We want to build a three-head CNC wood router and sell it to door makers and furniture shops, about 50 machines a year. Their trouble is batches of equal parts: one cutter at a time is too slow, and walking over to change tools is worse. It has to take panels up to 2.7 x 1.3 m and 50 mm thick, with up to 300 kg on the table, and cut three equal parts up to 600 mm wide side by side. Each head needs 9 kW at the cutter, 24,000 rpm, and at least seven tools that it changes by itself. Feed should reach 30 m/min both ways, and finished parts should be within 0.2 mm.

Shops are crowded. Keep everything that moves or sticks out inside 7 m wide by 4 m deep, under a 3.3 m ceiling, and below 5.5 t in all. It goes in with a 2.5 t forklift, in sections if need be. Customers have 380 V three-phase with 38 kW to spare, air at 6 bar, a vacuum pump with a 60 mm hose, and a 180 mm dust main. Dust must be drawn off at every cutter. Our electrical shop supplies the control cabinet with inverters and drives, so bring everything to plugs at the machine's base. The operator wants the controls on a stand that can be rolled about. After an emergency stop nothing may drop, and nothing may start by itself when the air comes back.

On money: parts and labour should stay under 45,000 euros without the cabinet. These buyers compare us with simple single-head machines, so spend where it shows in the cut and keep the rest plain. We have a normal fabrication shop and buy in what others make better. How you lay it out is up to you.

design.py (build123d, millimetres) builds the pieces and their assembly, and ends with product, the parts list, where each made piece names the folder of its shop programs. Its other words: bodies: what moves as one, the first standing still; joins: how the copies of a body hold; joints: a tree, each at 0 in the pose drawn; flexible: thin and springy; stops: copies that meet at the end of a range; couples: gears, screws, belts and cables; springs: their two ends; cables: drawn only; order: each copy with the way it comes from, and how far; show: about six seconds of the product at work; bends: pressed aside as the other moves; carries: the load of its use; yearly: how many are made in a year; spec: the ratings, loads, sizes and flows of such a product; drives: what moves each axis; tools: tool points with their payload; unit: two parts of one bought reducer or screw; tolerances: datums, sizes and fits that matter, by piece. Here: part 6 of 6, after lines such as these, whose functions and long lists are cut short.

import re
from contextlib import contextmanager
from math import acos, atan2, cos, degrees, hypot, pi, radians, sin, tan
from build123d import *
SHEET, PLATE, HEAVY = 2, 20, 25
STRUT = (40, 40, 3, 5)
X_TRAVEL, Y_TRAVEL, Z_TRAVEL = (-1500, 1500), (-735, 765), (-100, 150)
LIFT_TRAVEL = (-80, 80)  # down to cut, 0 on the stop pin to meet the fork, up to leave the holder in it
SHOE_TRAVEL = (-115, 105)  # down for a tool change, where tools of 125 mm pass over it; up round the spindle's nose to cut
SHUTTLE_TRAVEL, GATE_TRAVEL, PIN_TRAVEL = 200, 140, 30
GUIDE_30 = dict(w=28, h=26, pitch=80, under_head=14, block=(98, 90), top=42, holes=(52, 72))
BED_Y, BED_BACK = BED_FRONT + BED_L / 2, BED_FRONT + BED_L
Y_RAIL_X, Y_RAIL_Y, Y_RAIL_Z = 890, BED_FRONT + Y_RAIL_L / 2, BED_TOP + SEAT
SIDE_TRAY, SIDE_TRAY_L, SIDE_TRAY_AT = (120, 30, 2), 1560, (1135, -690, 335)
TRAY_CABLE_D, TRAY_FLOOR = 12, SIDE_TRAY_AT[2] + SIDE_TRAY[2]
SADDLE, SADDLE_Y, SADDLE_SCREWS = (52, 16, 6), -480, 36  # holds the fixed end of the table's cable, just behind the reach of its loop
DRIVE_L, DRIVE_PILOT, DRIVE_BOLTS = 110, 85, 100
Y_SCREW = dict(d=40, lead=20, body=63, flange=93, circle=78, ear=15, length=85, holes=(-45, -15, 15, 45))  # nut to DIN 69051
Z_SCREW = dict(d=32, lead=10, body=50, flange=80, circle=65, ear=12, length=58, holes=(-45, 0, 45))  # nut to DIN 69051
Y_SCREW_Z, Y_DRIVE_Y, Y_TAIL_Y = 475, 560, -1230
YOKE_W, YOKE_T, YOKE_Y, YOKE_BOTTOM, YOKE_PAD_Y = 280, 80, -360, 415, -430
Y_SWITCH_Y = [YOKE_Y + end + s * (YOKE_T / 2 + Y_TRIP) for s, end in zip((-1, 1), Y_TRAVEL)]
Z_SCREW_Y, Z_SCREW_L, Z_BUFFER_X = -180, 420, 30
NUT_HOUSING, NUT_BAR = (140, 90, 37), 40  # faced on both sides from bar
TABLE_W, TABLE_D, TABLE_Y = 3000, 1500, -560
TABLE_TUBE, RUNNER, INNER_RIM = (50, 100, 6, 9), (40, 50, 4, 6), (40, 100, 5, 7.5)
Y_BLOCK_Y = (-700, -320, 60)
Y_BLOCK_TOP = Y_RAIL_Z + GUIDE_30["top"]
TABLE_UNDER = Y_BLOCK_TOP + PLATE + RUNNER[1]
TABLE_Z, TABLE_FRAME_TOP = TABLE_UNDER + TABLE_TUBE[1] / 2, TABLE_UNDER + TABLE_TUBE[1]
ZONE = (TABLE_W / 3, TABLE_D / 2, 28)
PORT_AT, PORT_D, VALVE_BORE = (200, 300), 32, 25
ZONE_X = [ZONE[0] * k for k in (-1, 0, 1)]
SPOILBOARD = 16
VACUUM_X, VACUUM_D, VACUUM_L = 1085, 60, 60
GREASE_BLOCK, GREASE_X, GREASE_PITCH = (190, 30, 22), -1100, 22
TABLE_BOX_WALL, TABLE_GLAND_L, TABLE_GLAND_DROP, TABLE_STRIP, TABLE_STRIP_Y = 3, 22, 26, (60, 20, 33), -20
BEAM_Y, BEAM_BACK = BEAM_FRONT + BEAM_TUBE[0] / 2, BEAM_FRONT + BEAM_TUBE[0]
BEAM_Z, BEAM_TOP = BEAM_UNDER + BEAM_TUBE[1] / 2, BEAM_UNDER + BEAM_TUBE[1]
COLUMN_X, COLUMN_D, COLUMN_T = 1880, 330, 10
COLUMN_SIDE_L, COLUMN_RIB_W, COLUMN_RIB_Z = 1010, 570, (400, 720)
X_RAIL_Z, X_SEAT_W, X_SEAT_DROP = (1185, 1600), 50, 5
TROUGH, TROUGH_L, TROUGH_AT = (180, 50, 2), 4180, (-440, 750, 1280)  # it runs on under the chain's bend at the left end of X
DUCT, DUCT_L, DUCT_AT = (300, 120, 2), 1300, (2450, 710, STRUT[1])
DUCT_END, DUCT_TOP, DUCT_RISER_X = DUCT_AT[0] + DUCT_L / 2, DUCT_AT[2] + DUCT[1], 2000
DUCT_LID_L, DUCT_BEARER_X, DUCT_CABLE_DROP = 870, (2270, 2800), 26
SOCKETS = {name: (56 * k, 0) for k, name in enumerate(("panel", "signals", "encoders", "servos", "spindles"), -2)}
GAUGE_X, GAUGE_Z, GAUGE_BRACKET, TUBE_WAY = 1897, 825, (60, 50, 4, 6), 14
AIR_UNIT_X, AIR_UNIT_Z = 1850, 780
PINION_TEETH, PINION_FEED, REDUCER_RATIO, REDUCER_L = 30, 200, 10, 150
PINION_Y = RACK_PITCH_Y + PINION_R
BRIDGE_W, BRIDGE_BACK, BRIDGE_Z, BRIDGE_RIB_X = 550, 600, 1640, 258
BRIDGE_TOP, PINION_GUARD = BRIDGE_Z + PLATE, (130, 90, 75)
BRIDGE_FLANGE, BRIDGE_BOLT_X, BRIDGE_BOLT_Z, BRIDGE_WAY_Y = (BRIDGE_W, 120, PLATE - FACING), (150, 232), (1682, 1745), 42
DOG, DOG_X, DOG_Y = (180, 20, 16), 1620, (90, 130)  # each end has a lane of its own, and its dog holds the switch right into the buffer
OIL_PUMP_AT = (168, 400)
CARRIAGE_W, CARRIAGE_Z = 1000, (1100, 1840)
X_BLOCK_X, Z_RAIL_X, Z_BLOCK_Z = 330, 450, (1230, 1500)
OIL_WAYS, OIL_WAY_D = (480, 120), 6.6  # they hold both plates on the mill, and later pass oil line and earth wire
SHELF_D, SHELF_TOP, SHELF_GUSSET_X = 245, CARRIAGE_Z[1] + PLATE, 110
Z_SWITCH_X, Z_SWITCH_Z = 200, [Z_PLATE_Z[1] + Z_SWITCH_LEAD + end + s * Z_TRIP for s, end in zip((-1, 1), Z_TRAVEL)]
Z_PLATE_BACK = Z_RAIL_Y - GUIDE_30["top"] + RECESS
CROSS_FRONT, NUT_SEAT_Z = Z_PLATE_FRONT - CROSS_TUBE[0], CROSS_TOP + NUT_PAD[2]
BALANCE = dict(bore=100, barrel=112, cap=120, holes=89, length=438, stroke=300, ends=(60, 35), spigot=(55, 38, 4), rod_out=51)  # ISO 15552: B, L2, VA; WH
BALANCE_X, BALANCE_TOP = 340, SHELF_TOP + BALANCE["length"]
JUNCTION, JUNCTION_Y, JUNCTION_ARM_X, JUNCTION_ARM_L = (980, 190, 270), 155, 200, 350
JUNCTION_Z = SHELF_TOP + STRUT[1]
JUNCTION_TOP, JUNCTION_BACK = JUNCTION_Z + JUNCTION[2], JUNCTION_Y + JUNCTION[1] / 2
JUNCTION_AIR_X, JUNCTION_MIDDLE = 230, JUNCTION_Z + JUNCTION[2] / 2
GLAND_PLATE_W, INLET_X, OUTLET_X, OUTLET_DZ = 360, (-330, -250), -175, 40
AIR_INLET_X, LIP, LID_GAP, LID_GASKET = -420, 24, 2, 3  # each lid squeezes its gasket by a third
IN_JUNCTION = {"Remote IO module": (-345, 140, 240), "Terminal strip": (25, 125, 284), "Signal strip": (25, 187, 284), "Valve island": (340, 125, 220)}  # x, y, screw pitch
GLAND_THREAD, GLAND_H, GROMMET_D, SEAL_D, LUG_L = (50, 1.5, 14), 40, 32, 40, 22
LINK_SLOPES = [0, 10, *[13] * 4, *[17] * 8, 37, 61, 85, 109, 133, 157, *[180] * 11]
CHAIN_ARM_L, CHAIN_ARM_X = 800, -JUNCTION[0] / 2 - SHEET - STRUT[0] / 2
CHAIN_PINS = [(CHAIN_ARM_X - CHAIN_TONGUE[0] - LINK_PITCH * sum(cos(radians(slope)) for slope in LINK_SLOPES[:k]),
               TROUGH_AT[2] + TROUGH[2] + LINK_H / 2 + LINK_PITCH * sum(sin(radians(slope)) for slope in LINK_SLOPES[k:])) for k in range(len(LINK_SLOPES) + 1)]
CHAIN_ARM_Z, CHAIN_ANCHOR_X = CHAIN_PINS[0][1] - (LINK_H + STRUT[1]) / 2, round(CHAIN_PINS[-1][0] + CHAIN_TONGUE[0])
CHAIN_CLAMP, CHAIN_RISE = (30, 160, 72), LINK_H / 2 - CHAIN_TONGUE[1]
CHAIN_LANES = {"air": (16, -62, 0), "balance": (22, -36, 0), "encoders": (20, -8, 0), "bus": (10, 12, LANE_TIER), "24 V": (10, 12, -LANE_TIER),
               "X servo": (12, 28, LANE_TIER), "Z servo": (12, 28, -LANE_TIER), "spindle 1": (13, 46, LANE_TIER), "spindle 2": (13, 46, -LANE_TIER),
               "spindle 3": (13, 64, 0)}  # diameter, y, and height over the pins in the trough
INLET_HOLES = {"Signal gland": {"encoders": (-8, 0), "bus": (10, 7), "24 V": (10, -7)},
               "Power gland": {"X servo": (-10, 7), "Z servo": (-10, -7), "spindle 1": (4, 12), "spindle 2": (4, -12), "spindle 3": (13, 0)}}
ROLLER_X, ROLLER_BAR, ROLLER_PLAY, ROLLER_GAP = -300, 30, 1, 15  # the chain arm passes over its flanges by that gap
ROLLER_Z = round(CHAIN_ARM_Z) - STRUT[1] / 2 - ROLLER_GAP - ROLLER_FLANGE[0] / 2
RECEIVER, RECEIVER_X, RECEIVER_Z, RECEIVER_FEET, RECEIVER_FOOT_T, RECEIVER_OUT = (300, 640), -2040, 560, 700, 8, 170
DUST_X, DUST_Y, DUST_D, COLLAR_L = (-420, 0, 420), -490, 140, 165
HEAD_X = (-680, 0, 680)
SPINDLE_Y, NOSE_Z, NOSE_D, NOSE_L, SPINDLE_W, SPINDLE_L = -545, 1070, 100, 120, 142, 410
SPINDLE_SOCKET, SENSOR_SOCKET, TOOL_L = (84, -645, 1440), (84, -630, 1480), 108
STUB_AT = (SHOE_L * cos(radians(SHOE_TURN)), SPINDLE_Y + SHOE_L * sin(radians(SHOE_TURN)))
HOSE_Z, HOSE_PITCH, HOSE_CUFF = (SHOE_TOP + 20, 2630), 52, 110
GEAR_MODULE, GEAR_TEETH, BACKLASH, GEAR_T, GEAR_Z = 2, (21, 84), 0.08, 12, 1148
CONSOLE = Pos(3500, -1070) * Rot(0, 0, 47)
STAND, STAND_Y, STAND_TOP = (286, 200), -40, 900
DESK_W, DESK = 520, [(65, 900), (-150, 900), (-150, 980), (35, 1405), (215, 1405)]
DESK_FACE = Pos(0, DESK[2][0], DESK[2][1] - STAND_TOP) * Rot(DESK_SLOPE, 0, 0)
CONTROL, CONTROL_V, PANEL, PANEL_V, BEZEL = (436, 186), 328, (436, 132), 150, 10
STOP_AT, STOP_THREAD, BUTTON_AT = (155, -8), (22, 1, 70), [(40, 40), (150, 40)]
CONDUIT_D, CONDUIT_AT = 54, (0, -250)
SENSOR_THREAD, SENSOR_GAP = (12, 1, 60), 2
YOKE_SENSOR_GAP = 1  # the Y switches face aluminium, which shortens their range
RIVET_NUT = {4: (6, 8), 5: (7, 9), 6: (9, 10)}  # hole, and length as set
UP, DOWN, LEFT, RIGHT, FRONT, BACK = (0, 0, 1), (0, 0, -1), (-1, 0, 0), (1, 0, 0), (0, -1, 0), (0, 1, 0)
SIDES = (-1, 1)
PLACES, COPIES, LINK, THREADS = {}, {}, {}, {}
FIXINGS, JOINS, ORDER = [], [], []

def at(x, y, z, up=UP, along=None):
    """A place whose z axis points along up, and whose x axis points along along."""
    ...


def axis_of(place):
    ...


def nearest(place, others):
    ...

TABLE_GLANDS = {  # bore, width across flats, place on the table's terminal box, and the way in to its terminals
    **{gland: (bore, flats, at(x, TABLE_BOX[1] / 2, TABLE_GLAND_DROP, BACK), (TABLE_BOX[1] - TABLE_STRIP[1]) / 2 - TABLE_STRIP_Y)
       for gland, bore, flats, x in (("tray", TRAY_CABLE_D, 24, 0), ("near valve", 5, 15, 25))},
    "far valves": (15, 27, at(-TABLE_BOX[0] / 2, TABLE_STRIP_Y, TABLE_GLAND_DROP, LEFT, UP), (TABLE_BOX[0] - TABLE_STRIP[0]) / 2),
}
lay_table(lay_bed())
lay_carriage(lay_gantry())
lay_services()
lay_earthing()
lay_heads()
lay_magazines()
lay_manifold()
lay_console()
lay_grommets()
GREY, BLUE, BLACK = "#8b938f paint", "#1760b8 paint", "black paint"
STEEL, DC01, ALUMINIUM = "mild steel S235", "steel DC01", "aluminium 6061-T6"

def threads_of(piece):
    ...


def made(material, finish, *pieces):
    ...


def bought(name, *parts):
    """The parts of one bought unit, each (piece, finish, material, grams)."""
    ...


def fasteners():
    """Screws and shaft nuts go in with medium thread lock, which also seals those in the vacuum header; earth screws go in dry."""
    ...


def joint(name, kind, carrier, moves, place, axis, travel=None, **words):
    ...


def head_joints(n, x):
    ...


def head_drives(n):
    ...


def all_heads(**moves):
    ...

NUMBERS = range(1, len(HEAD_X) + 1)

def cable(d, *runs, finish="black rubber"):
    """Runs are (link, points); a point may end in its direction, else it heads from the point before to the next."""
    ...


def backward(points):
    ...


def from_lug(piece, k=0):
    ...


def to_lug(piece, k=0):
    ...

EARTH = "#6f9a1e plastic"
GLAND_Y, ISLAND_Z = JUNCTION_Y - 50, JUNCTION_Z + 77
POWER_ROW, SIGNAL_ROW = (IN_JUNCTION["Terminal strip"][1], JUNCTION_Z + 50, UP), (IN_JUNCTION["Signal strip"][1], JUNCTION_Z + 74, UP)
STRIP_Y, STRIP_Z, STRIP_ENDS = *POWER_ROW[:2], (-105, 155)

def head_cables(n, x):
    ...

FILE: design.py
def machine_cables():
    duct_y, duct_z = DUCT_AT[1], DUCT_AT[2] + DUCT[1] / 2 - DUCT_CABLE_DROP
    trough_y, trough_z = TROUGH_AT[1], CHAIN_PINS[-1][1]
    x_socket, y_socket, z_socket = BRIDGE_Z + REDUCER_L + 130, Y_DRIVE_Y + DRIVE_L + 180, SHELF_TOP + DRIVE_L + 155
    oil_x, oil_z = OIL_WAYS[0] / 2, (sum(CARRIAGE_Z) + OIL_WAYS[1]) / 2
    front, inlet_y = JUNCTION_Y - JUNCTION[1] / 2, JUNCTION_BACK + SHEET - GLAND_THREAD[2]
    tank_y, tank_top = BEAM_Y + COLUMN_D / 2 + COLUMN_T + RECEIVER_OUT, RECEIVER_Z + RECEIVER[1] / 2 + 70
    io_x, io_y, _ = IN_JUNCTION["Remote IO module"]

    def console(*points):
        return "console", [(*(CONSOLE * Pos(*p[:3])).position, *[axis_of(CONSOLE * at(0, 0, 0, way)) for way in p[3:]]) for p in points]

    def behind_desk(u, v, depth):
        plug = Pos(0, 0, STAND_TOP) * DESK_FACE * at(u, v, -depth)
        return (*plug.position, axis_of(plug))

    def under_bridge(x):
        return [(x, BRIDGE_WAY_Y + 33, BRIDGE_TOP + 30, FRONT), (x, BRIDGE_WAY_Y, BRIDGE_Z + 10, DOWN), (x, 14, BRIDGE_Z - 10, FRONT)]

    def through_carriage(s):
        return [*under_bridge(s * 206), (s * 208, -7, 1610, DOWN), (s * 215, -6, 1580, DOWN), (s * oil_x, 10, oil_z + 20, DOWN), (s * oil_x, -12, oil_z, FRONT),
                (s * oil_x, -42, oil_z, FRONT), (s * oil_x, -60, oil_z + 20, UP), (s * (oil_x + 10), -62, 1760, UP), (s * 220, -130, 1790)]

    def from_gauge(x):
        return [(GAUGE_X + x, 30, GAUGE_Z + 11, DOWN), (GAUGE_X + x, 50, GAUGE_Z - 8, BACK), (GAUGE_X + x, 120, GAUGE_Z - 8, BACK),
                (1935 + x, BEAM_Y, COLUMN_RIB_Z[1], DOWN), (2050 + x, BEAM_Y, 80, DOWN)]

    def plug(socket, x=-18, way=LEFT):
        return DUCT_END + x, duct_y + SOCKETS[socket][0], DUCT_AT[2] + DUCT[1] / 2, way

    def from_socket(socket, lane):
        return [plug(socket), (DUCT_END - 250, duct_y + lane, duct_z, LEFT), (DUCT_RISER_X + 200, duct_y + lane, duct_z, LEFT)]

    def to_socket(socket, lane):
        return [(DUCT_RISER_X + 40, duct_y + lane, DUCT_TOP + 60, DOWN), *backward(from_socket(socket, lane))]

    def out_of_duct(socket, lane):
        return [*from_socket(socket, lane), (DUCT_END - DUCT_L - 100, duct_y + lane, duct_z, LEFT)]

    def to_bed(socket, lane):
        return [*out_of_duct(socket, lane), (1150, 1230 + lane, 30), (600, 1420 + lane, 30, LEFT), (200, 1420 + lane, 250)]

    def up_to_trough(lane):
        _, y, tier = CHAIN_LANES[lane]
        return [(DUCT_RISER_X + tier, trough_y + y + 15, 1000, UP), (1650, trough_y + y, trough_z + tier, LEFT)]

    def through_chain(lane, before, after, **words):
        d, y, tier = CHAIN_LANES[lane]
        bend, links = LINK_SLOPES.index(180), []
        for (x0, z0), (x1, z1), slope in zip(CHAIN_PINS, CHAIN_PINS[1:], LINK_SLOPES):
            place = Pos((x0 + x1) / 2, trough_y, (z0 + z1) / 2) * Rot(0, -slope, 0) * at(0, y, -tier, RIGHT)
            links.append((*place.position, axis_of(place)))
        return cable(d, ("frame", [*before, (CHAIN_ANCHOR_X, trough_y + y, trough_z + tier, LEFT), *links[bend:bend - 8:-1]]),
                     ("carriage", [*links[6::-2], (CHAIN_ARM_X + CHAIN_CLAMP[0] / 2, *links[0][1:]), *after]), **words)

    def to_junction(lane, socket, *inside):
        """From its connector at the base through duct, chain and gland into the junction box."""
        _, y, tier = CHAIN_LANES[lane]
        aside = y - 50
        duct = [(u, v, z + tier, way) for u, v, z, way in from_socket(socket, aside)] + [(DUCT_RISER_X + tier, duct_y + aside, duct_z + 200, UP)]
        x, (u, v) = next((x, holes[lane]) for x, holes in zip(INLET_X, INLET_HOLES.values()) if lane in holes)
        return through_chain(lane, [*duct, *up_to_trough(lane)], [*[(x + u, depth, JUNCTION_MIDDLE - v, FRONT) for depth in (560, inlet_y)], *inside])

    def hose_inlet(level):
        return [(AIR_INLET_X, trough_y - 130, CHAIN_PINS[0][1], FRONT), (AIR_INLET_X, JUNCTION_BACK - 5, JUNCTION_MIDDLE + level * OUTLET_DZ, FRONT)]

    def under_runners(x):
        return [(way_x, TABLE_Y, 624, LEFT) for way_x in (Y_RAIL_X + 60, Y_RAIL_X - 30, 60 - Y_RAIL_X, -30 - Y_RAIL_X) if way_x > x]

    def from_table_box(gland):
        *_, root, inside = TABLE_GLANDS[gland]
        places = [COPIES["Table terminal box-1"] * root * Pos(0, 0, z) for z in (-inside, TABLE_GLAND_L)]
        return [(*place.position, axis_of(place)) for place in places]

    def to_zone(x, s):
        far = [*from_table_box("far valves"), *under_runners(x), (x + 45, TABLE_Y, 624, LEFT), (x, TABLE_Y - s * 70, 650, (0, -s, 0))]
        return [*(far if x < SIDE_TRAY_AT[0] else from_table_box("near valve")), (x, TABLE_Y - s * 190, 705, UP), (x, TABLE_Y - s * 155, TABLE_Z, (0, s, 0))]

    def from_nipple(k, across=False):
        x, y = GREASE_X + GREASE_PITCH * k, -130 + 6 * k
        start = (x, TABLE_Y + (TABLE_D - TABLE_TUBE[0] - GREASE_BLOCK[1]) / 2, TABLE_UNDER - GREASE_BLOCK[2] / 2, FRONT)
        return [start, *[(x, y + 90, 660, FRONT), *[(s * 50 - Y_RAIL_X, y, 624, RIGHT) for s in SIDES]] * across]

    def from_strip(level, x, z, row=SIGNAL_ROW):
        """Out of the junction box, by its upper (1) or lower (-1) seal."""
        return [(3 * x - 45, *row), *[(OUTLET_X + x, JUNCTION_BACK + y, JUNCTION_MIDDLE + level * OUTLET_DZ + z, BACK) for y in (-15, 15)]]

    return [
        # X drag chain: chain-rated cables, each in a lane of its own. Screened 4G4 for each spindle, 4G1.5 with a brake pair for each servo,
        # 24 pairs of 0.14 for the encoders and Cat 5e for the field bus; 4 x 2.5 for the two 24 V rails
        *[to_junction(lane, "servos" if "servo" in lane else "spindles", (STRIP_ENDS[0], STRIP_Y + u, STRIP_Z - 22 - v, RIGHT)) for lane, (u, v) in INLET_HOLES["Power gland"].items()],
        to_junction("encoders", "encoders", (-250, 155, JUNCTION_MIDDLE + 25, RIGHT), (STRIP_ENDS[0] + 15, *SIGNAL_ROW[:2], DOWN)),
        to_junction("bus", "signals", (io_x + 26, io_y + 33, JUNCTION_Z + 60, DOWN)),
        to_junction("24 V", "signals", (-250, 185, JUNCTION_MIDDLE + 45, RIGHT), (STRIP_ENDS[0] + 15, STRIP_Y, STRIP_Z, DOWN)),
        cable(14, ("carriage", [(io_x + 110, io_y + 30, STRIP_Z - 25, RIGHT), (STRIP_ENDS[0], SIGNAL_ROW[0], STRIP_Z - 25, RIGHT)])),
        cable(8, ("carriage", [(STRIP_ENDS[1], SIGNAL_ROW[0], STRIP_Z - 20, RIGHT), (245, STRIP_Y, STRIP_Z - 28, RIGHT)])),
        # Servos: power, and encoder
        *[cable(d, ("frame", [*to_bed(socket, 60 + 2 * d), (130, 1200, Y_SCREW_Z + dz, FRONT), (140, y_socket + dy + 50, Y_SCREW_Z + dz, FRONT), (reach, y_socket + dy, Y_SCREW_Z, LEFT)]))
          for d, socket, dy, dz, reach in ((12, "servos", 0, -14, 90), (7, "encoders", 43, 14, 75))],
        *[cable(d, ("carriage", [*from_strip(1, x, 0, row), (x - 130, PINION_Y + 90, x_socket + dz + 20, BACK), (-65, PINION_Y + 155, x_socket + dz, RIGHT), (0, PINION_Y + reach, x_socket + dz, FRONT)]))
          for d, row, x, dz, reach in ((12, POWER_ROW, -5, 0, 90), (7, SIGNAL_ROW, 7, 43, 75))],
        *[cable(d, ("carriage", [(30, *row), *[(0, front + y, z_socket + 10 + dz / 4, FRONT) for y in (15, -15)], (0, Z_SCREW_Y + reach, z_socket + dz, FRONT)]))
          for d, row, dz, reach in ((12, POWER_ROW, 0, 90), (7, SIGNAL_ROW, 43, 75))],
        # Earth: frame, table, junction box and its lid, carriage, Z slide and manifold, on whose collars the hoses' wires are clamped; each motor has its own core besides
        cable(5, ("frame", [*from_lug("Air unit pad"), (1760, 470, 600), *to_socket("spindles", -105)]), finish=EARTH),
        cable(5, ("table", [*from_table_box("far valves"), *under_runners(0), *to_lug("Yoke pad")]), finish=EARTH),
        cable(5, ("carriage", [*from_strip(-1, -10, -6, POWER_ROW), (-200, 280, JUNCTION_Z + 60), *to_lug("Gland plate")]), finish=EARTH),
        cable(5, ("carriage", [*from_lug("Gland plate"), (-160, 290, JUNCTION_Z + 10, RIGHT), *to_lug("Junction box lid")]), finish=EARTH),
        cable(5, ("carriage", [*from_strip(-1, -8, 1, POWER_ROW), (-215, 310, 1940, DOWN), (-205, 280, 1690, DOWN), *to_lug("Motor bridge")]), finish=EARTH),
        cable(5, ("carriage", [*from_lug("Motor bridge"), *through_carriage(-1)]), ("Z slide", [(-215, Z_SCREW_Y, 1630, DOWN), *to_lug("Cross beam")]), finish=EARTH),
        cable(5, ("carriage", [(-60, *POWER_ROW), *[(12 - JUNCTION_AIR_X, GLAND_Y, JUNCTION_TOP + z, UP) for z in (-20, 30)], (-268, -120, 2500, UP), (-255, -300, 2670), *to_lug("Manifold back")]),
              finish=EARTH),
        # Limit switches and oil pump
        *[cable(4, ("carriage", [*from_strip(-1, s * 3, -7), (s * 22, 330, 1880, DOWN), (s * 22, 300, 1740), (s * 22, 200, 1712, FRONT), (s * 22, y + 16, 1715, FRONT),
                                 (s * 22, y, BEAM_TOP + DOG[2] + SENSOR_GAP + SENSOR_THREAD[2], DOWN)])) for s, y in zip(SIDES, DOG_Y)],
        *[cable(4, ("carriage", [*from_strip(-1, 3 + s * 3, 0), (0, 315, 1985, RIGHT), (150, 315, 1900, DOWN), (180, 280, 1730), (190, 180, 1700, FRONT), *tail,
                                 (Z_SWITCH_X, Z_PLATE_BACK + SENSOR_GAP + SENSOR_THREAD[2], z, FRONT)]))
          for s, z, tail in zip(SIDES, Z_SWITCH_Z, ([*under_bridge(Z_SWITCH_X), *[(Z_SWITCH_X, y, z, DOWN) for y, z in ((-7, 1610), (-6, 1570), (10, 1490))]], [(Z_SWITCH_X, 70, 1710, FRONT)]))],
        cable(6, ("carriage", [*from_strip(-1, 0, 7), (0, 350, 2000, RIGHT), (OIL_PUMP_AT[0] - 30, OIL_PUMP_AT[1], BRIDGE_TOP + 190, DOWN)])),
        *[cable(4, ("frame", [*to_bed("signals", 41 + 2.5 * s), (70 + 5 * s, BED_BACK + 60, 325, FRONT), (70 + 5 * s, y + 40, 325, FRONT),
                              (70, y, YOKE_BOTTOM - YOKE_SENSOR_GAP - SENSOR_THREAD[2], UP)])) for s, y in zip(SIDES, Y_SWITCH_Y)],
        # Oil to one X block and the Z nut; the branches to the other blocks are left off
        cable(4, ("carriage", [(212, OIL_PUMP_AT[1] - 55, BRIDGE_TOP + 30, FRONT), *under_bridge(212), (225, -7, 1618), (X_BLOCK_X - GUIDE_30["block"][0] / 2, -7, X_RAIL_Z[1], RIGHT)]),
              finish="white plastic"),
        cable(4, ("carriage", [(206, OIL_PUMP_AT[1] - 55, BRIDGE_TOP + 30, FRONT), *through_carriage(1)]),
              ("Z slide", [(130, Z_SCREW_Y, 1630, LEFT), (Z_SCREW["flange"] / 2, Z_SCREW_Y, NUT_SEAT_Z + NUT_HOUSING[2] + Z_SCREW["ear"] / 2, LEFT)]), finish="white plastic"),
        # Grease from the nipples under the table's back edge to its six blocks and the Y nut
        *[cable(4, ("table", [*from_nipple(k - 3), (-1040, y + 20, 650), (-Y_RAIL_X - 25, y - 42, 600, RIGHT)]), finish="white plastic") for k, y in enumerate(Y_BLOCK_Y)],
        *[cable(4, ("table", [*from_nipple(k + 1, True), (620, -124 + 6 * k, 645, RIGHT), (Y_RAIL_X - 25, y - 42, 600, RIGHT)]), finish="white plastic") for k, y in enumerate(Y_BLOCK_Y)],
        cable(4, ("table", [*from_nipple(0, True), (-200, YOKE_Y - YOKE_T / 2 - 7, 645, RIGHT), (-98, YOKE_Y - YOKE_T / 2 - 7, 530, DOWN),
                            (-Y_SCREW["flange"] / 2, YOKE_Y - YOKE_T / 2 - 7, Y_SCREW_Z, RIGHT)]), finish="white plastic"),
        # The receiver holds the balance cylinders at 4.2 bar, at which they lift 6.2 kN; their 3.7 litres of stroke change that by 6% each way. Their upper ends breathe
        through_chain("balance", [(RECEIVER_X, tank_y, tank_top, UP), *[(x, 500, 1140, RIGHT) for x in (-1800, -100)], (110, 580, 1270, UP), (-20, 670, 1390, LEFT),
                                  (-240, trough_y + CHAIN_LANES["balance"][1], trough_z, LEFT)],
                      [*hose_inlet(1), *[(x, 170, JUNCTION_TOP - 55, RIGHT) for x in (-330, 170)], (295, STRIP_Y + 30, ISLAND_Z, DOWN)]),
        *[cable(14, ("carriage", [(280 + s * 15, STRIP_Y - 20, ISLAND_Z, UP), *[(s * JUNCTION_AIR_X, GLAND_Y - 5, JUNCTION_TOP + z, UP) for z in (-20, 30)],
                                  (s * 290, 40, 2370), (s * BALANCE_X, -40, 2200, DOWN), (s * BALANCE_X, -50, 1980, DOWN),
                                  (s * BALANCE_X, Z_SCREW_Y + BALANCE["cap"] / 2, SHELF_TOP + 35, FRONT)])) for s in SIDES],
        cable(10, ("frame", [(AIR_UNIT_X, 442, AIR_UNIT_Z + 28, UP), *[(x, 470, 1140, LEFT) for x in (1500, -1700)], (RECEIVER_X + 25, tank_y, tank_top - 25, LEFT)])),
        # Table: the hose to the workshop's vacuum pump, and the valves' chain-rated cable, which rolls in the side tray between saddle and terminal box
        cable(62, ("table", [(VACUUM_X, TABLE_Y - 85, TABLE_Z, FRONT), (1050, -1040, 610)]), ("frame", [(1030, -1280, 330, DOWN), (1035, -1000, 35, BACK), (1040, 1500, 35, BACK)]),
              finish="#c8501e rubber"),
        cable(TRAY_CABLE_D, ("frame", [*out_of_duct("signals", 29), *[(SIDE_TRAY_AT[0], y, TRAY_FLOOR + TRAY_CABLE_D / 2, FRONT) for y in (400, SADDLE_Y, -950)], (SIDE_TRAY_AT[0], -1105, 500, UP)]),
              ("table", [(SIDE_TRAY_AT[0], -950, 655, BACK), *backward(from_table_box("tray"))])),
        *[cable(5, ("table", to_zone(zone + s * PORT_AT[0], s))) for s in SIDES for zone in ZONE_X],
        # Right column: air from the workshop's main, on through a spare coil and the drag chain to the island; pressure switch and dump valve; the vacuum gauge
        cable(28, ("frame", [(AIR_UNIT_X - 75, 442, AIR_UNIT_Z, LEFT), (1660, 530, 740, BACK), (1800, 600, 690, RIGHT), (2350, 430, 630), (2480, 440, 490, DOWN), (2250, 530, 200),
                             (1850, 530, 165, LEFT), (1500, 800, 15, BACK), (1500, 1500, 15, BACK)]), finish="grey rubber"),
        through_chain("air", [(AIR_UNIT_X + 75, 442, AIR_UNIT_Z, RIGHT),
                              *[(2400 + 85 * sin(k * pi / 2), 430 + 5 * k, 820 - 85 * cos(k * pi / 2), (cos(k * pi / 2), 0, sin(k * pi / 2))) for k in range(8)],
                              (2160, 580, 560, LEFT), *up_to_trough("air")],
                      [*hose_inlet(-1), *[(x, 200, JUNCTION_Z + 95, RIGHT) for x in (-360, 160)], (245, STRIP_Y + 25, JUNCTION_Z + 20, RIGHT)], finish="white plastic"),
        cable(5, ("frame", [(AIR_UNIT_X, 442, AIR_UNIT_Z - 28, DOWN), (AIR_UNIT_X, 450, 600, DOWN), *to_socket("signals", 110)])),
        cable(5, ("frame", [(AIR_UNIT_X + 42, 460, AIR_UNIT_Z + 70, BACK), (AIR_UNIT_X + 42, 510, 700, DOWN), *to_socket("signals", 102)])),
        cable(6, ("frame", [*from_gauge(-2), (1980, BEAM_Y, 10, LEFT), (1070, BEAM_Y, 35, LEFT)]), finish="white plastic"),
        cable(4, ("frame", [*from_gauge(3), (2040, BEAM_Y + 70, 10, BACK), (2030, 420, 10, BACK), (2030, 480, 200, UP), (2010, 600, 330, BACK), *to_socket("signals", 120)])),
        # Console: its conduit, the link that takes the bus and the stop circuit on to the cabinet, and the handwheel's coiled lead
        cable(CONDUIT_D, ("frame", [plug("panel", 32, RIGHT), (3400, 380, 32, FRONT), (3150, -150, 32)]), console((0, 520, 200), (0, 200, 315, FRONT), (0, STAND_Y + 60, 315, FRONT))),
        cable(9, ("frame", [plug("panel"), (DUCT_END - 60, duct_y + (SOCKETS["panel"][0] + SOCKETS["signals"][0]) / 2, duct_z + 50, BACK), plug("signals", way=RIGHT)])),
        *[cable(d, console((0, STAND_Y + 60, 315, FRONT), (u / 5, STAND_Y, 420, UP), (u / 5, STAND_Y, STAND_TOP + 5, UP), behind_desk(u, v, depth)))
          for d, u, v, depth in ((10, 0, CONTROL_V, 70), (8, -60, PANEL_V, 45), (6, STOP_AT[0], PANEL_V + STOP_AT[1], STOP_THREAD[2] - BEZEL), *[(5, *spot, 40) for spot in BUTTON_AT])],
        cable(5, console((-283, -50, 935, DOWN), *[(-283 + 15 * cos(k * pi / 2), -50 + 15 * sin(k * pi / 2), 900 - 6 * k) for k in range(76)], (-283, -50, 420, DOWN), (-290, 0, 390, BACK),
                         (-297, 50, 440, UP), (-290, 40, 740, UP), (40 - DESK_W / 2, STAND_Y, 895, UP), (40 - DESK_W / 2, STAND_Y, 930, UP), behind_desk(-180, PANEL_V, 45))),
    ]


CABLES = machine_cables() + [one for n, x in zip(NUMBERS, HEAD_X) for one in head_cables(n, x)]

product = {
    "name": "Three-head CNC wood router with fixed gantry and moving table",
    "yearly": 50,
    "pieces": {
        **made(STEEL, GREY, "Bed side tube", "Bed end tube", "Bed rib", "Bed tie", "Centre beam", "Y bearing plate", "Bearing gusset", "Centre end frame", "Y rail seat", "Cap bar",
               "Side tray arm", "Side tray", "Tie pad", "Bed foot", "Screw cover", "Centre cap", "Column face", "Gauge column face", "Column rib", "Column side", "Column cap",
               "Column foot", "Column tie", "Tie flange", "Beam", "Beam diaphragm", "Beam pad", "X rail seat", "Rack seat", "Trough arm", "Chain trough", "Tray foot",
               "Tray post", "Tray gusset", "Tray bearer", "Cable tray", "Air unit pad", "Duct stay", "Floor duct", "Duct bearer", "Carriage plate", "Carriage shelf",
               "Shelf gusset", "Motor bridge", "Bridge rib", "Reducer plate", "Jack block", "Junction box arm", "Z plate", "Cross beam", "Cross beam end", "Head pad", "Rod boss", "Shoe lid",
               "Shoe stub", "Castor plate", "Buffer bracket", "Pedestal foot", "Rail end plate", "Bridge flange"),
        **made(STEEL, BLUE, "Table rim", "Inner rim", "Table end", "Vacuum header", "Vacuum stub", "Table rib", "Table runner", "Block pad", "Yoke pad", "Chain arm",
               "Manifold outlet", "Manifold arm", "Manifold post", "Post foot", "Gate spacer", "Gate plate", "Port collar"),
        **made(STEEL, BLACK, "Buffer block", "Gauge bracket"),
        **made(STEEL, "blackened steel", "Switch dog", "Cylinder plate", "Rod block", "Bearing cap", "Pedestal shim", "Tail shim", "Yoke shim", "Block shim", "Z stop block",
               "Striker plate", "Pinion washer", "Shoe hanger", "Foot plate"),
        **made(STEEL, "zinc steel", "Levelling pad", "Magazine disc"),
        **made("steel C45", "blackened steel", "Magazine shaft", "Bearing spacer", "Magazine gear", "Index pinion"),
        **made(DC01, GREY, "Way cover", "Pinion guard", "Centre end cover", "Connector plate", "Duct lid", "Duct end", "Shoe band", "Valve box", "Valve box side", "Valve box lid", "Chain hood", "Console base",
               "Console stand", "Stand back", "Console desk", "Desk side", "Desk back"),
        **made(DC01, BLUE, "Junction box", "Junction box end", "Gland plate", "Junction box lid", "Lid lip", "Spindle cover", "Side cover", "Cable riser", "Magazine guard", "Manifold pan",
               "Manifold back", "Manifold roof", "Gate blade", "Hood wall", "Hood roof"),
        **made(ALUMINIUM, "aluminium", "Drive housing", "Tail block", "Nut housing", "Magazine arm", "Magazine housing", "Nut yoke", "Heel block", "Arm rib"),
        **made(ALUMINIUM, "black anodised aluminium", "Head base", "Head slide"),
        **made("PVC", "#1760b8 plastic", "Vacuum plate"),
        **made("MDF", "MDF", "Spoilboard"),
        **made("FR4", "green", "Valve board"),
        **made(STEEL, GREY, "Nut pad", "Roller arm", "Roller post"),
        **fasteners(),
        "Standoff": {"bought": "STANDOFF M3x8"},
        "Beam dowel": {"bought": "ISO2338 12x40"},
        "Dowel": {"bought": "ISO2338 8x40"},
        **{f"Tail bearing {ring} ring": {"bought": "BEARING 6205"} for ring in ("outer", "inner")},
        **{f"Magazine bearing {ring} ring": {"bought": "BEARING 6005"} for ring in ("outer", "inner")},
        **bought("angular contact ball bearing 7205, sealed", ("Thrust bearing outer ring", "steel", "steel", 90), ("Thrust bearing inner ring", "steel", "steel", 45)),
        **bought("profile rail guide HGR30 with HGW30CC blocks", ("X rail", "steel", "steel", 10000), ("Y rail", "steel", "steel", 11300), ("Z rail", "steel", "steel", 3400),
                 ("Guide block 30", "steel", "steel", 1090)),
        **bought("profile rail guide HGR25 with HGH25CA blocks", ("Lift rail", "steel", "steel", 1480), ("Guide block 25", "steel", "steel", 510)),
        **bought("ball screw 40 x 20 with flanged nut and wipers", ("Y ball screw", "steel", "steel", 17100), ("Y ball nut", "steel", "steel", 1700)),
        **bought("ball screw 32 x 10 with flanged nut and wipers", ("Z ball screw", "steel", "steel", 2650), ("Z ball nut", "steel", "steel", 850)),
        **bought("bearing lock nut KM5, M25 x 1.5", ("Shaft nut KM5", "blackened steel", "steel", 25)),
        **bought("disc coupling 56 x 64 with clamp hubs, bores 20 and 22, 50 N m", ("Disc coupling", "aluminium", "aluminium", 380)),
        **bought("rack and pinion set, module 2, helical, hardened, 30 teeth", ("Rack", "blackened steel", "steel", 4000), ("Pinion", "steel", "steel", 700)),
        **bought("planetary reducer 10:1, size 120, 3 arcmin, with clamp hub", ("Reducer case", "aluminium", "steel", 5600), ("Reducer output", "steel", "steel", 1900),
                 ("Reducer input", "steel", "steel", 900)),
        **bought("AC servo motor 380 V 1.5 kW, 9.55 N m, 1500 rpm, absolute encoder", ("X servo stator", BLACK, "steel", 6300), ("X servo rotor", "steel", "steel", 3300)),
        **bought("AC servo motor 380 V 2.3 kW, 15 N m, 1500 rpm, absolute encoder", ("Y servo stator", BLACK, "steel", 8900), ("Y servo rotor", "steel", "steel", 3700)),
        **bought("AC servo motor 380 V 1.5 kW, 9.55 N m, 1500 rpm, absolute encoder, spring brake 16 N m", ("Z servo stator", BLACK, "steel", 7900),
                 ("Z servo rotor", "steel", "steel", 3300)),
        **bought("air cylinder ISO 15552, bore 100, stroke 300, 6 bar, with end buffers", ("Balance cylinder", BLACK, "aluminium", 3300),
                 ("Balance cylinder barrel", "aluminium", "aluminium", 1800), ("Balance rod", "chrome", "steel", 2600)),
        **bought("air cylinder ISO 15552, bore 80, stroke 170, 6 bar, with reed switches, end cushions and pilot check valves on both ports", ("Lift cylinder", BLACK, "aluminium", 1600),
                 ("Lift cylinder barrel", "aluminium", "aluminium", 450), ("Lift rod", "chrome", "steel", 1500)),
        **bought("guided air cylinder, bore 25, stroke 220, 6 bar, with reed switches, end buffers and pilot check valves", ("Shoe cylinder", "aluminium", "aluminium", 2100),
                 ("Shoe rod", "chrome", "steel", 1450)),
        **bought("air-cooled tool change spindle motor 380 V 9 kW, 24000 rpm, ISO 30 with spring clamp, encoder, clamp and heat sensors",
                 ("Spindle motor", BLACK, "aluminium", 22000), ("Spindle shaft", "steel", "steel", 9000)),
        **bought("tool holder ISO 30 with ER32 collet clamp and pull stud", ("Tool holder", "steel", "steel", 700)),
        **bought("carbide-tipped router bit 12 x 90, two flutes", ("Router bit", "steel", "steel", 69)),
        **bought("tool fork ISO 30 with sprung rollers", ("Tool fork", "light grey plastic", "acetal (POM)", 40)),
        **bought("guided rodless air cylinder, bore 40, stroke 205, 6 bar, with reed switches and end buffers", ("Shuttle cylinder", "aluminium", "aluminium", 5200),
                 ("Shuttle slider", "aluminium", "aluminium", 900)),
        **bought("brushless gear motor 24 V 40 W, 50:1, 60 rpm, 5 N m, with encoder and brake", ("Index motor", BLACK, "aluminium", 2000), ("Index motor shaft", "steel", "steel", 240)),
        **bought("air cylinder, bore 20, stroke 140, 6 bar, with reed switches and end buffers", ("Gate cylinder", "#5c5a32 paint", "aluminium", 330), ("Gate rod", "chrome", "steel", 120)),
        **bought("polyurethane buffer 56 x 30, 90 Shore A, with M10 stud", ("End buffer", "black rubber", "TPU", 130)),
        **bought("polyurethane buffer 56 x 70, 70 Shore A, with M10 stud", ("Y end buffer", "black rubber", "TPU", 250)),
        **bought("polyurethane buffer 30 x 30, 90 Shore A, with M8 stud", ("Z buffer", "black rubber", "TPU", 40)),
        **bought("rubber buffer 44 x 34 x 20 with steel insert", ("Y buffer", "black rubber", "rubber", 50)),
        **bought("inductive proximity limit switch M12 x 1, range 4, 24 V, PNP", ("Proximity switch", "chrome", "brass", 30)),
        **bought("vacuum solenoid valve DN25, 24 V 8 W, with seals", ("Zone valve", "dark grey plastic", "PVC", 650)),
        **bought("foam rubber gasket cord 10 x 6", ("Gasket cord", "black rubber", "foam", 45)),
        **bought("closed-cell foam rubber sealing strip, 3 thick, self-adhesive", ("Junction box gasket", "black rubber", "foam", 18)),
        **bought("closed-cell foam rubber lid gasket, 3 thick, self-adhesive", ("Valve box gasket", "black rubber", "foam", 5)),
        **bought("nylon strip brush in aluminium holder", ("Brush", "aluminium", "aluminium", 300)),
        "Bristles": {"bought": "nylon strip brush in aluminium holder", "finish": "#77766c plastic", "material": "PA6", "grams": 90, "flexible": True},
        **bought("clear PU hose with steel spiral, bore 140, with band clamps", ("Left dust hose", "clear", "TPU", 1500)),
        **bought("clear PU hose with steel spiral, bore 140, long, with band clamps", ("Middle dust hose", "clear", "TPU", 1600)),
        **bought("clear PU hose with steel spiral, bore 140, extra long, with band clamps", ("Right dust hose", "clear", "TPU", 1700)),
        **bought("drag chain 25 x 44 with end bracket", ("Head drag chain", "black plastic", "PA6-GF30", 300)),
        **bought("drag chain 60 x 144, pitch 84, R200, 31 links, with separators, shelves and end brackets", ("X drag chain", "black plastic", "PA6-GF30", 8000)),
        **bought("flanged support roller 90 x 174 for drag chains, on sealed ball bearings, axle tapped M10", ("Support roller", "black plastic", "PA6", 1300),
                 ("Support roller axle", "zinc steel", "steel", 530)),
        **bought("block of four 5/3 solenoid air valves with vented centre and one 3/2, 24 V 1 W a coil", ("Lift valve", "aluminium", "aluminium", 520)),
        **bought("solenoid air valve 5/2, 24 V 2.5 W", ("Release valve", "black plastic", "aluminium", 240)),
        **bought("valve island, three 5/3 valves with vented centre, 24 V 2.5 W a coil, three feeds, a separate zone for the balance air, ducted exhaust", ("Valve island", "aluminium", "aluminium", 1900)),
        **bought("32 terminal blocks 800 V 41 A on DIN rail, 11 of them for earth", ("Terminal strip", "grey plastic", "PA6 V0", 800)),
        **bought("50 three-level terminal blocks 250 V 10 A on DIN rail", ("Signal strip", "grey plastic", "PA6 V0", 1100)),
        **bought("field bus I/O module 24 V 5 W, 64 inputs and 48 outputs", ("Remote IO module", "grey plastic", "PC-ABS V0", 700)),
        **bought("conduit gland M50 x 1.5", ("Conduit gland", "black plastic", "PA6", 60)),
        **bought("cable gland M50 x 1.5 with sealing insert for 20 and 2 x 10", ("Signal gland", "black plastic", "PA6", 90)),
        **bought("cable gland M50 x 1.5 with sealing insert for 3 x 13 and 2 x 12", ("Power gland", "black plastic", "PA6", 90)),
        **bought("rubber grommet for a 32 mm hole", ("Grommet", "black rubber", "rubber", 3)),
        **bought("rubber grommet for a 60 mm hole", ("Conduit grommet", "black rubber", "rubber", 6)),
        **bought("rubber membrane grommet IP65 for several cables, for a 40 mm hole", ("Cable seal", "black rubber", "rubber", 6)),
        **bought("ribbed cable bush for a 32 mm hole", ("Cable bush", "black plastic", "PA6", 2.5)),
        **bought("ribbed cable bush for a 14 mm hole", ("Tube bush", "black plastic", "PA6", 1)),
        **bought("ring cable lug DIN 46234, 6 - 10", ("Earth lug", "tin", "copper", 4)),
        **bought("stacked strain relief clamp for 22, 20, 16, 3 x 13, 2 x 12 and 2 x 10", ("Chain clamp", "black plastic", "PA6", 320)),
        **bought("ribbed strain relief saddle for a cable of 12", ("Cable saddle", "black plastic", "PA6", 7)),
        **bought("terminal box IP65 80 x 80 x 55 with ears, three cable glands and 12 terminal blocks 250 V 10 A, one of them for earth",
                 ("Table terminal box", "grey plastic", "PC-ABS V0", 160), ("Table terminal strip", "grey plastic", "PA6 V0", 80)),
        **bought("thin nut ISO 8675 M12 x 1", ("Switch nut", "chrome", "brass", 4.5)),
        **bought("thin nut ISO 8675 M20 x 1.5", ("Thin nut M20x1.5", "zinc steel", "steel", 36)),
        **{f"Rivet nut M{d}": {"bought": f"knurled blind rivet nut M{d}, flush head", "finish": "zinc steel", "material": "steel", "grams": grams, **threads_of(f"Rivet nut M{d}")}
           for d, grams in zip(RIVET_NUT, (1, 1.4, 2.8))},
        **bought("stopper air cylinder, bore 50, stroke 30, pin 32, 6 bar, with reed switches and end buffers", ("Stopper cylinder", "aluminium", "aluminium", 900),
                 ("Stop pin", "chrome", "steel", 850)),
        **bought("gland lock nut M50 x 1.5", ("Gland nut", "black plastic", "PA6", 10)),
        **bought("heavy-duty keyed connector, size 16B, 12 contacts 690 V 40 A and earth", ("Base connector", "aluminium", "aluminium", 300)),
        **bought("heavy-duty keyed connector, size 16B, 72 contacts 250 V 10 A and earth", ("Signal connector", "aluminium", "aluminium", 300)),
        **bought("grease manifold block with seven nipples", ("Grease block", "aluminium", "aluminium", 360)),
        **bought("air receiver 40 litres, 11 bar, with regulator, check valve, safety valve and drain", ("Air receiver", GREY, "steel", 17000)),
        **bought("automatic oil pump, 2 litres, 24 V 20 W, with level switch", ("Oil pump", "light grey plastic", "PA6", 3200)),
        **bought("air service unit G1/2: lockable shut-off, filter regulator, fine filter, pressure switch, soft-start dump valve 24 V 3 W", ("Air service unit", "aluminium", "aluminium", 2000)),
        **bought("digital vacuum gauge with switch, 24 V", ("Vacuum gauge", "black plastic", "ABS", 330), ("Gauge face", "#c9b820 plastic", "PC", 12)),
        **bought("CNC control with 8 inch screen, 24 V 30 W", ("CNC control", "#33383d plastic", "ABS", 3200), ("Control screen", "black plastic", "glass", 60),
                 ("Control keypad", "#d8d8d0 plastic", "ABS", 50), ("Soft keys", "#d8d8d0 plastic", "ABS", 6)),

        **bought("machine operating panel, 24 V 5 W", ("Machine panel", "#33383d plastic", "ABS", 1300), ("Panel keypad", "#b4c0d0 plastic", "ABS", 60)),
        **bought("emergency stop button, 22 mm, two opening contacts", ("Emergency stop button", "#d8321e plastic", "PA6", 60)),
        **bought("snap-in push button, 22 mm, closing contact", ("Start button", "#7f9a8c plastic", "PA6", 25)),
        **bought("snap-in push button, 22 mm, opening contact", ("Off button", "#c0707a plastic", "PA6", 25)),
        **bought("bar handle, 350 centres", ("Console handle", "black plastic", "PA6-GF30", 320)),
        **bought("handwheel pendant with encoder and magnet back", ("Handwheel", "black plastic", "ABS", 450)),
        **bought("swivel castor 75 with brake and M12 stem", ("Castor fork", "zinc steel", "steel", 400), ("Castor wheel", "#4a1c22 plastic", "PA6", 170)),
    },
    "bodies": {link: [name for name in LINK if LINK[name] == link] for link in dict.fromkeys(LINK.values())},
    # A spoilboard "rests" on its gaskets, and in work the vacuum holds it down
    "joins": JOINS,
    "joints": [
        joint("Y", "slide", "frame", "table", (0, Y_BLOCK_Y[1], Y_BLOCK_TOP), BACK, Y_TRAVEL),
        joint("Y screw", "hinge", "frame", "Y screw", (0, Y_DRIVE_Y, Y_SCREW_Z), BACK),
        joint("X", "slide", "frame", "carriage", (0, 0, sum(X_RAIL_Z) / 2), RIGHT, X_TRAVEL),
        joint("X pinion", "hinge", "carriage", "X pinion", (0, PINION_Y, BRIDGE_Z), UP),
        joint("X rotor", "hinge", "carriage", "X rotor", (0, PINION_Y, BRIDGE_Z + REDUCER_L), UP),
        joint("support roller", "hinge", "frame", "support roller", (ROLLER_X, TROUGH_AT[1], ROLLER_Z), BACK),
        joint("Z", "slide", "carriage", "Z slide", (0, Z_PLATE_BACK, sum(Z_BLOCK_Z) / 2), UP, Z_TRAVEL),
        joint("Z screw", "hinge", "carriage", "Z screw", (0, Z_SCREW_Y, SHELF_TOP), UP),
        # The console is parked beyond the carriage's reach. Its castors roll any way
        joint("console", "slide", "frame", "console", tuple(CONSOLE.position), FRONT, (0, 600), loose=True),
        *[one for n, x in zip(NUMBERS, HEAD_X) for one in head_joints(n, x)],
    ],
    "couples": [
        {"follows": "Y screw", "drive": "Y", "ratio": -360 / Y_SCREW["lead"], "between": ["Y ball screw-1", "Y ball nut-1"], "unit": True},
        {"follows": "Z screw", "drive": "Z", "ratio": -360 / Z_SCREW["lead"], "between": ["Z ball screw-1", "Z ball nut-1"], "unit": True},
        {"follows": "X pinion", "drive": "X", "ratio": -360 / PINION_FEED, "between": ["Pinion-1", "Rack-2"], "unit": True},
        {"follows": "X rotor", "drive": "X pinion", "ratio": REDUCER_RATIO, "between": ["Reducer input-1", "Reducer output-1"], "unit": True},
        *[{"follows": f"index {n}", "drive": f"magazine {n}", "ratio": -GEAR_TEETH[1] / GEAR_TEETH[0], "between": [f"Index pinion-{n}", f"Magazine gear-{n}"]} for n in NUMBERS],
    ],
    "stops": [*[{"joint": f"lift {n}", "at": LIFT_TRAVEL[0], "between": [nearest(COPIES[f"Foot plate-{n}"], "Stop screw M12x35")[0], f"Foot plate-{n}"]} for n in NUMBERS],
              *[{"joint": f"lift {n}", "at": LIFT_TRAVEL[1], "between": [f"Head slide-{n}", f"Stop screw M12x120-{n}"]} for n in NUMBERS],
              *[{"joint": f"shuttle {n}", "at": SHUTTLE_TRAVEL, "between": [f"Shuttle slider-{n}", f"Stop screw M12x100-{n}"]} for n in NUMBERS]],
    "drives": [
        {"joint": "X", "by": ["X servo stator-1", "X servo rotor-1"], "rated": 2800, "peak": 7000, "speed": 500},
        {"joint": "Y", "by": ["Y servo stator-1", "Y servo rotor-1"], "rated": 4200, "peak": 10500, "speed": 500},
        {"joint": "Z", "by": ["Z servo stator-1", "Z servo rotor-1"], "rated": 5400, "peak": 13500, "speed": 200, "brake": True},  # the balance cylinders carry the weight
        *[drive for n in NUMBERS for drive in head_drives(n)],
    ],
    "tools": [*[{"on": f"Router bit-{n}", "at": (x, SPINDLE_Y, NOSE_Z - TOOL_L), "payload_kg": 3} for n, x in zip(NUMBERS, HEAD_X)],
              {"on": "Spoilboard-2", "at": (0, TABLE_Y, TABLE_FRAME_TOP + ZONE[2] + SPOILBOARD), "payload_kg": 300}],
    "springs": [*[{"copy": f"{hose} dust hose-1", "from": [f"shoe {k + 1}", (HEAD_X[k] + STUB_AT[0], STUB_AT[1], HOSE_Z[0])], "to": ["carriage", (DUST_X[k], DUST_Y, HOSE_Z[1])]}
                  for k, hose in enumerate(("Left", "Middle", "Right"))],
                {"copy": "X drag chain-1", "from": ["frame", (CHAIN_ANCHOR_X, TROUGH_AT[1], TROUGH_AT[2] + TROUGH[2])], "to": ["carriage", (CHAIN_ARM_X, TROUGH_AT[1], CHAIN_ARM_Z + STRUT[1] / 2)]}],
    "bends": [[f"Bristles-{n}", f"Spoilboard-{k}"] for n in NUMBERS for k in NUMBERS],
    # Supply rails, each behind its breaker in the control cabinet. Contacts used in the base's connectors: spindles 9 of 12, servos 11 of 12,
    # encoders 48 of 72, signals 40 of 72; the fifth is the console's. The terminal strip takes 15 phases, 2 brake cores, 4 of 24 V and 11 earths.
    #   3 x 380 V, 20 A from each of three inverters: drag chain, terminal strip, upper conduit, head chain, spindle motor; its encoder and sensors have a screened cable of their own
    #   3 x 380 V, 5 A (13 A peak) from the X and Z servo drives: drag chain, terminal strip, power socket; each encoder has its own cable beside it
    #   3 x 380 V, 7 A (18 A peak) from the Y servo drive: floor duct, back of the bed, power socket; encoder likewise
    #   24 V, 1 A from the Z drive's brake output: two cores of the Z power cable
    #   24 V, 12 A on two contacts a pole, behind the safety relay: dump valve, valve boards (lift, stop pin, shuttle, shoe, taper air; upper conduit),
    #     release valves (sensor cable), index motors with their own drivers (lower conduit), valve island (gates), oil pump
    #   24 V, 5 A, never cut: zone valves (side tray, table's terminal box), console, handwheel, I/O module, six limit switches, station and home switches, reed, air and vacuum switches
    #   Field bus to the I/O module, which through the signal strip reads the carriage's 53 switches and gives its 43 outputs
    #   The stop button's two contacts run through the console's conduit to the safety relay, which brakes and cuts the drives, drops the Z brake and dumps the air.
    #   Without current the 5/3 valves centre and vent, those of the gates too, and the check valves hold lifts and shoes: nothing starts.
    #   The vacuum stays on, and so does the receiver, which is fed ahead of the dump valve.
    "cables": CABLES,
    "order": ORDER,
    "show": [
        {"move": {"X": -700, "Y": -500, "Z": Z_TRAVEL[1], **all_heads(gate=GATE_TRAVEL, magazine=90, lift=LIFT_TRAVEL[1], shoe=SHOE_TRAVEL[1])}, "seconds": 1.5},
        {"move": all_heads(stop_pin=PIN_TRAVEL), "seconds": 0.2},
        {"move": {"Z": -51.5, **all_heads(lift=LIFT_TRAVEL[0], spindle=1440)}, "seconds": 1.2},
        {"move": {"X": 100, "Y": 450, **all_heads(spindle=4320)}, "seconds": 2, "steady": True},
        {"move": {"X": 800, "Y": -100, **all_heads(spindle=6480)}, "seconds": 1.5, "steady": True},
        {"move": {"X": 300, "Y": 0, "Z": Z_TRAVEL[1], **all_heads(lift=LIFT_TRAVEL[1])}, "seconds": 1.2},
        {"move": all_heads(stop_pin=0), "seconds": 0.2},
        {"move": {"X": 0, **all_heads(lift=0, shoe=SHOE_TRAVEL[0])}, "seconds": 0.8},
        {"move": all_heads(shuttle=SHUTTLE_TRAVEL), "seconds": 0.7},
    ],
    # Each pair is set, then reamed as one and dowelled
    "tolerances": {"together": [["Column cap", "Beam pad"], ["Pedestal foot", "Centre beam"], ["Tail block", "Centre beam"], ["Head base", "Head pad"], ["Magazine arm", "Head base"]]},
    "carries": [{"on": [f"Spoilboard-{n}" for n in NUMBERS], "newtons": 3000}],
    "spec": {"grams": 4940000, "volts": 380, "watts": 38000},  # the mass is the sum of the pieces, with the console
}
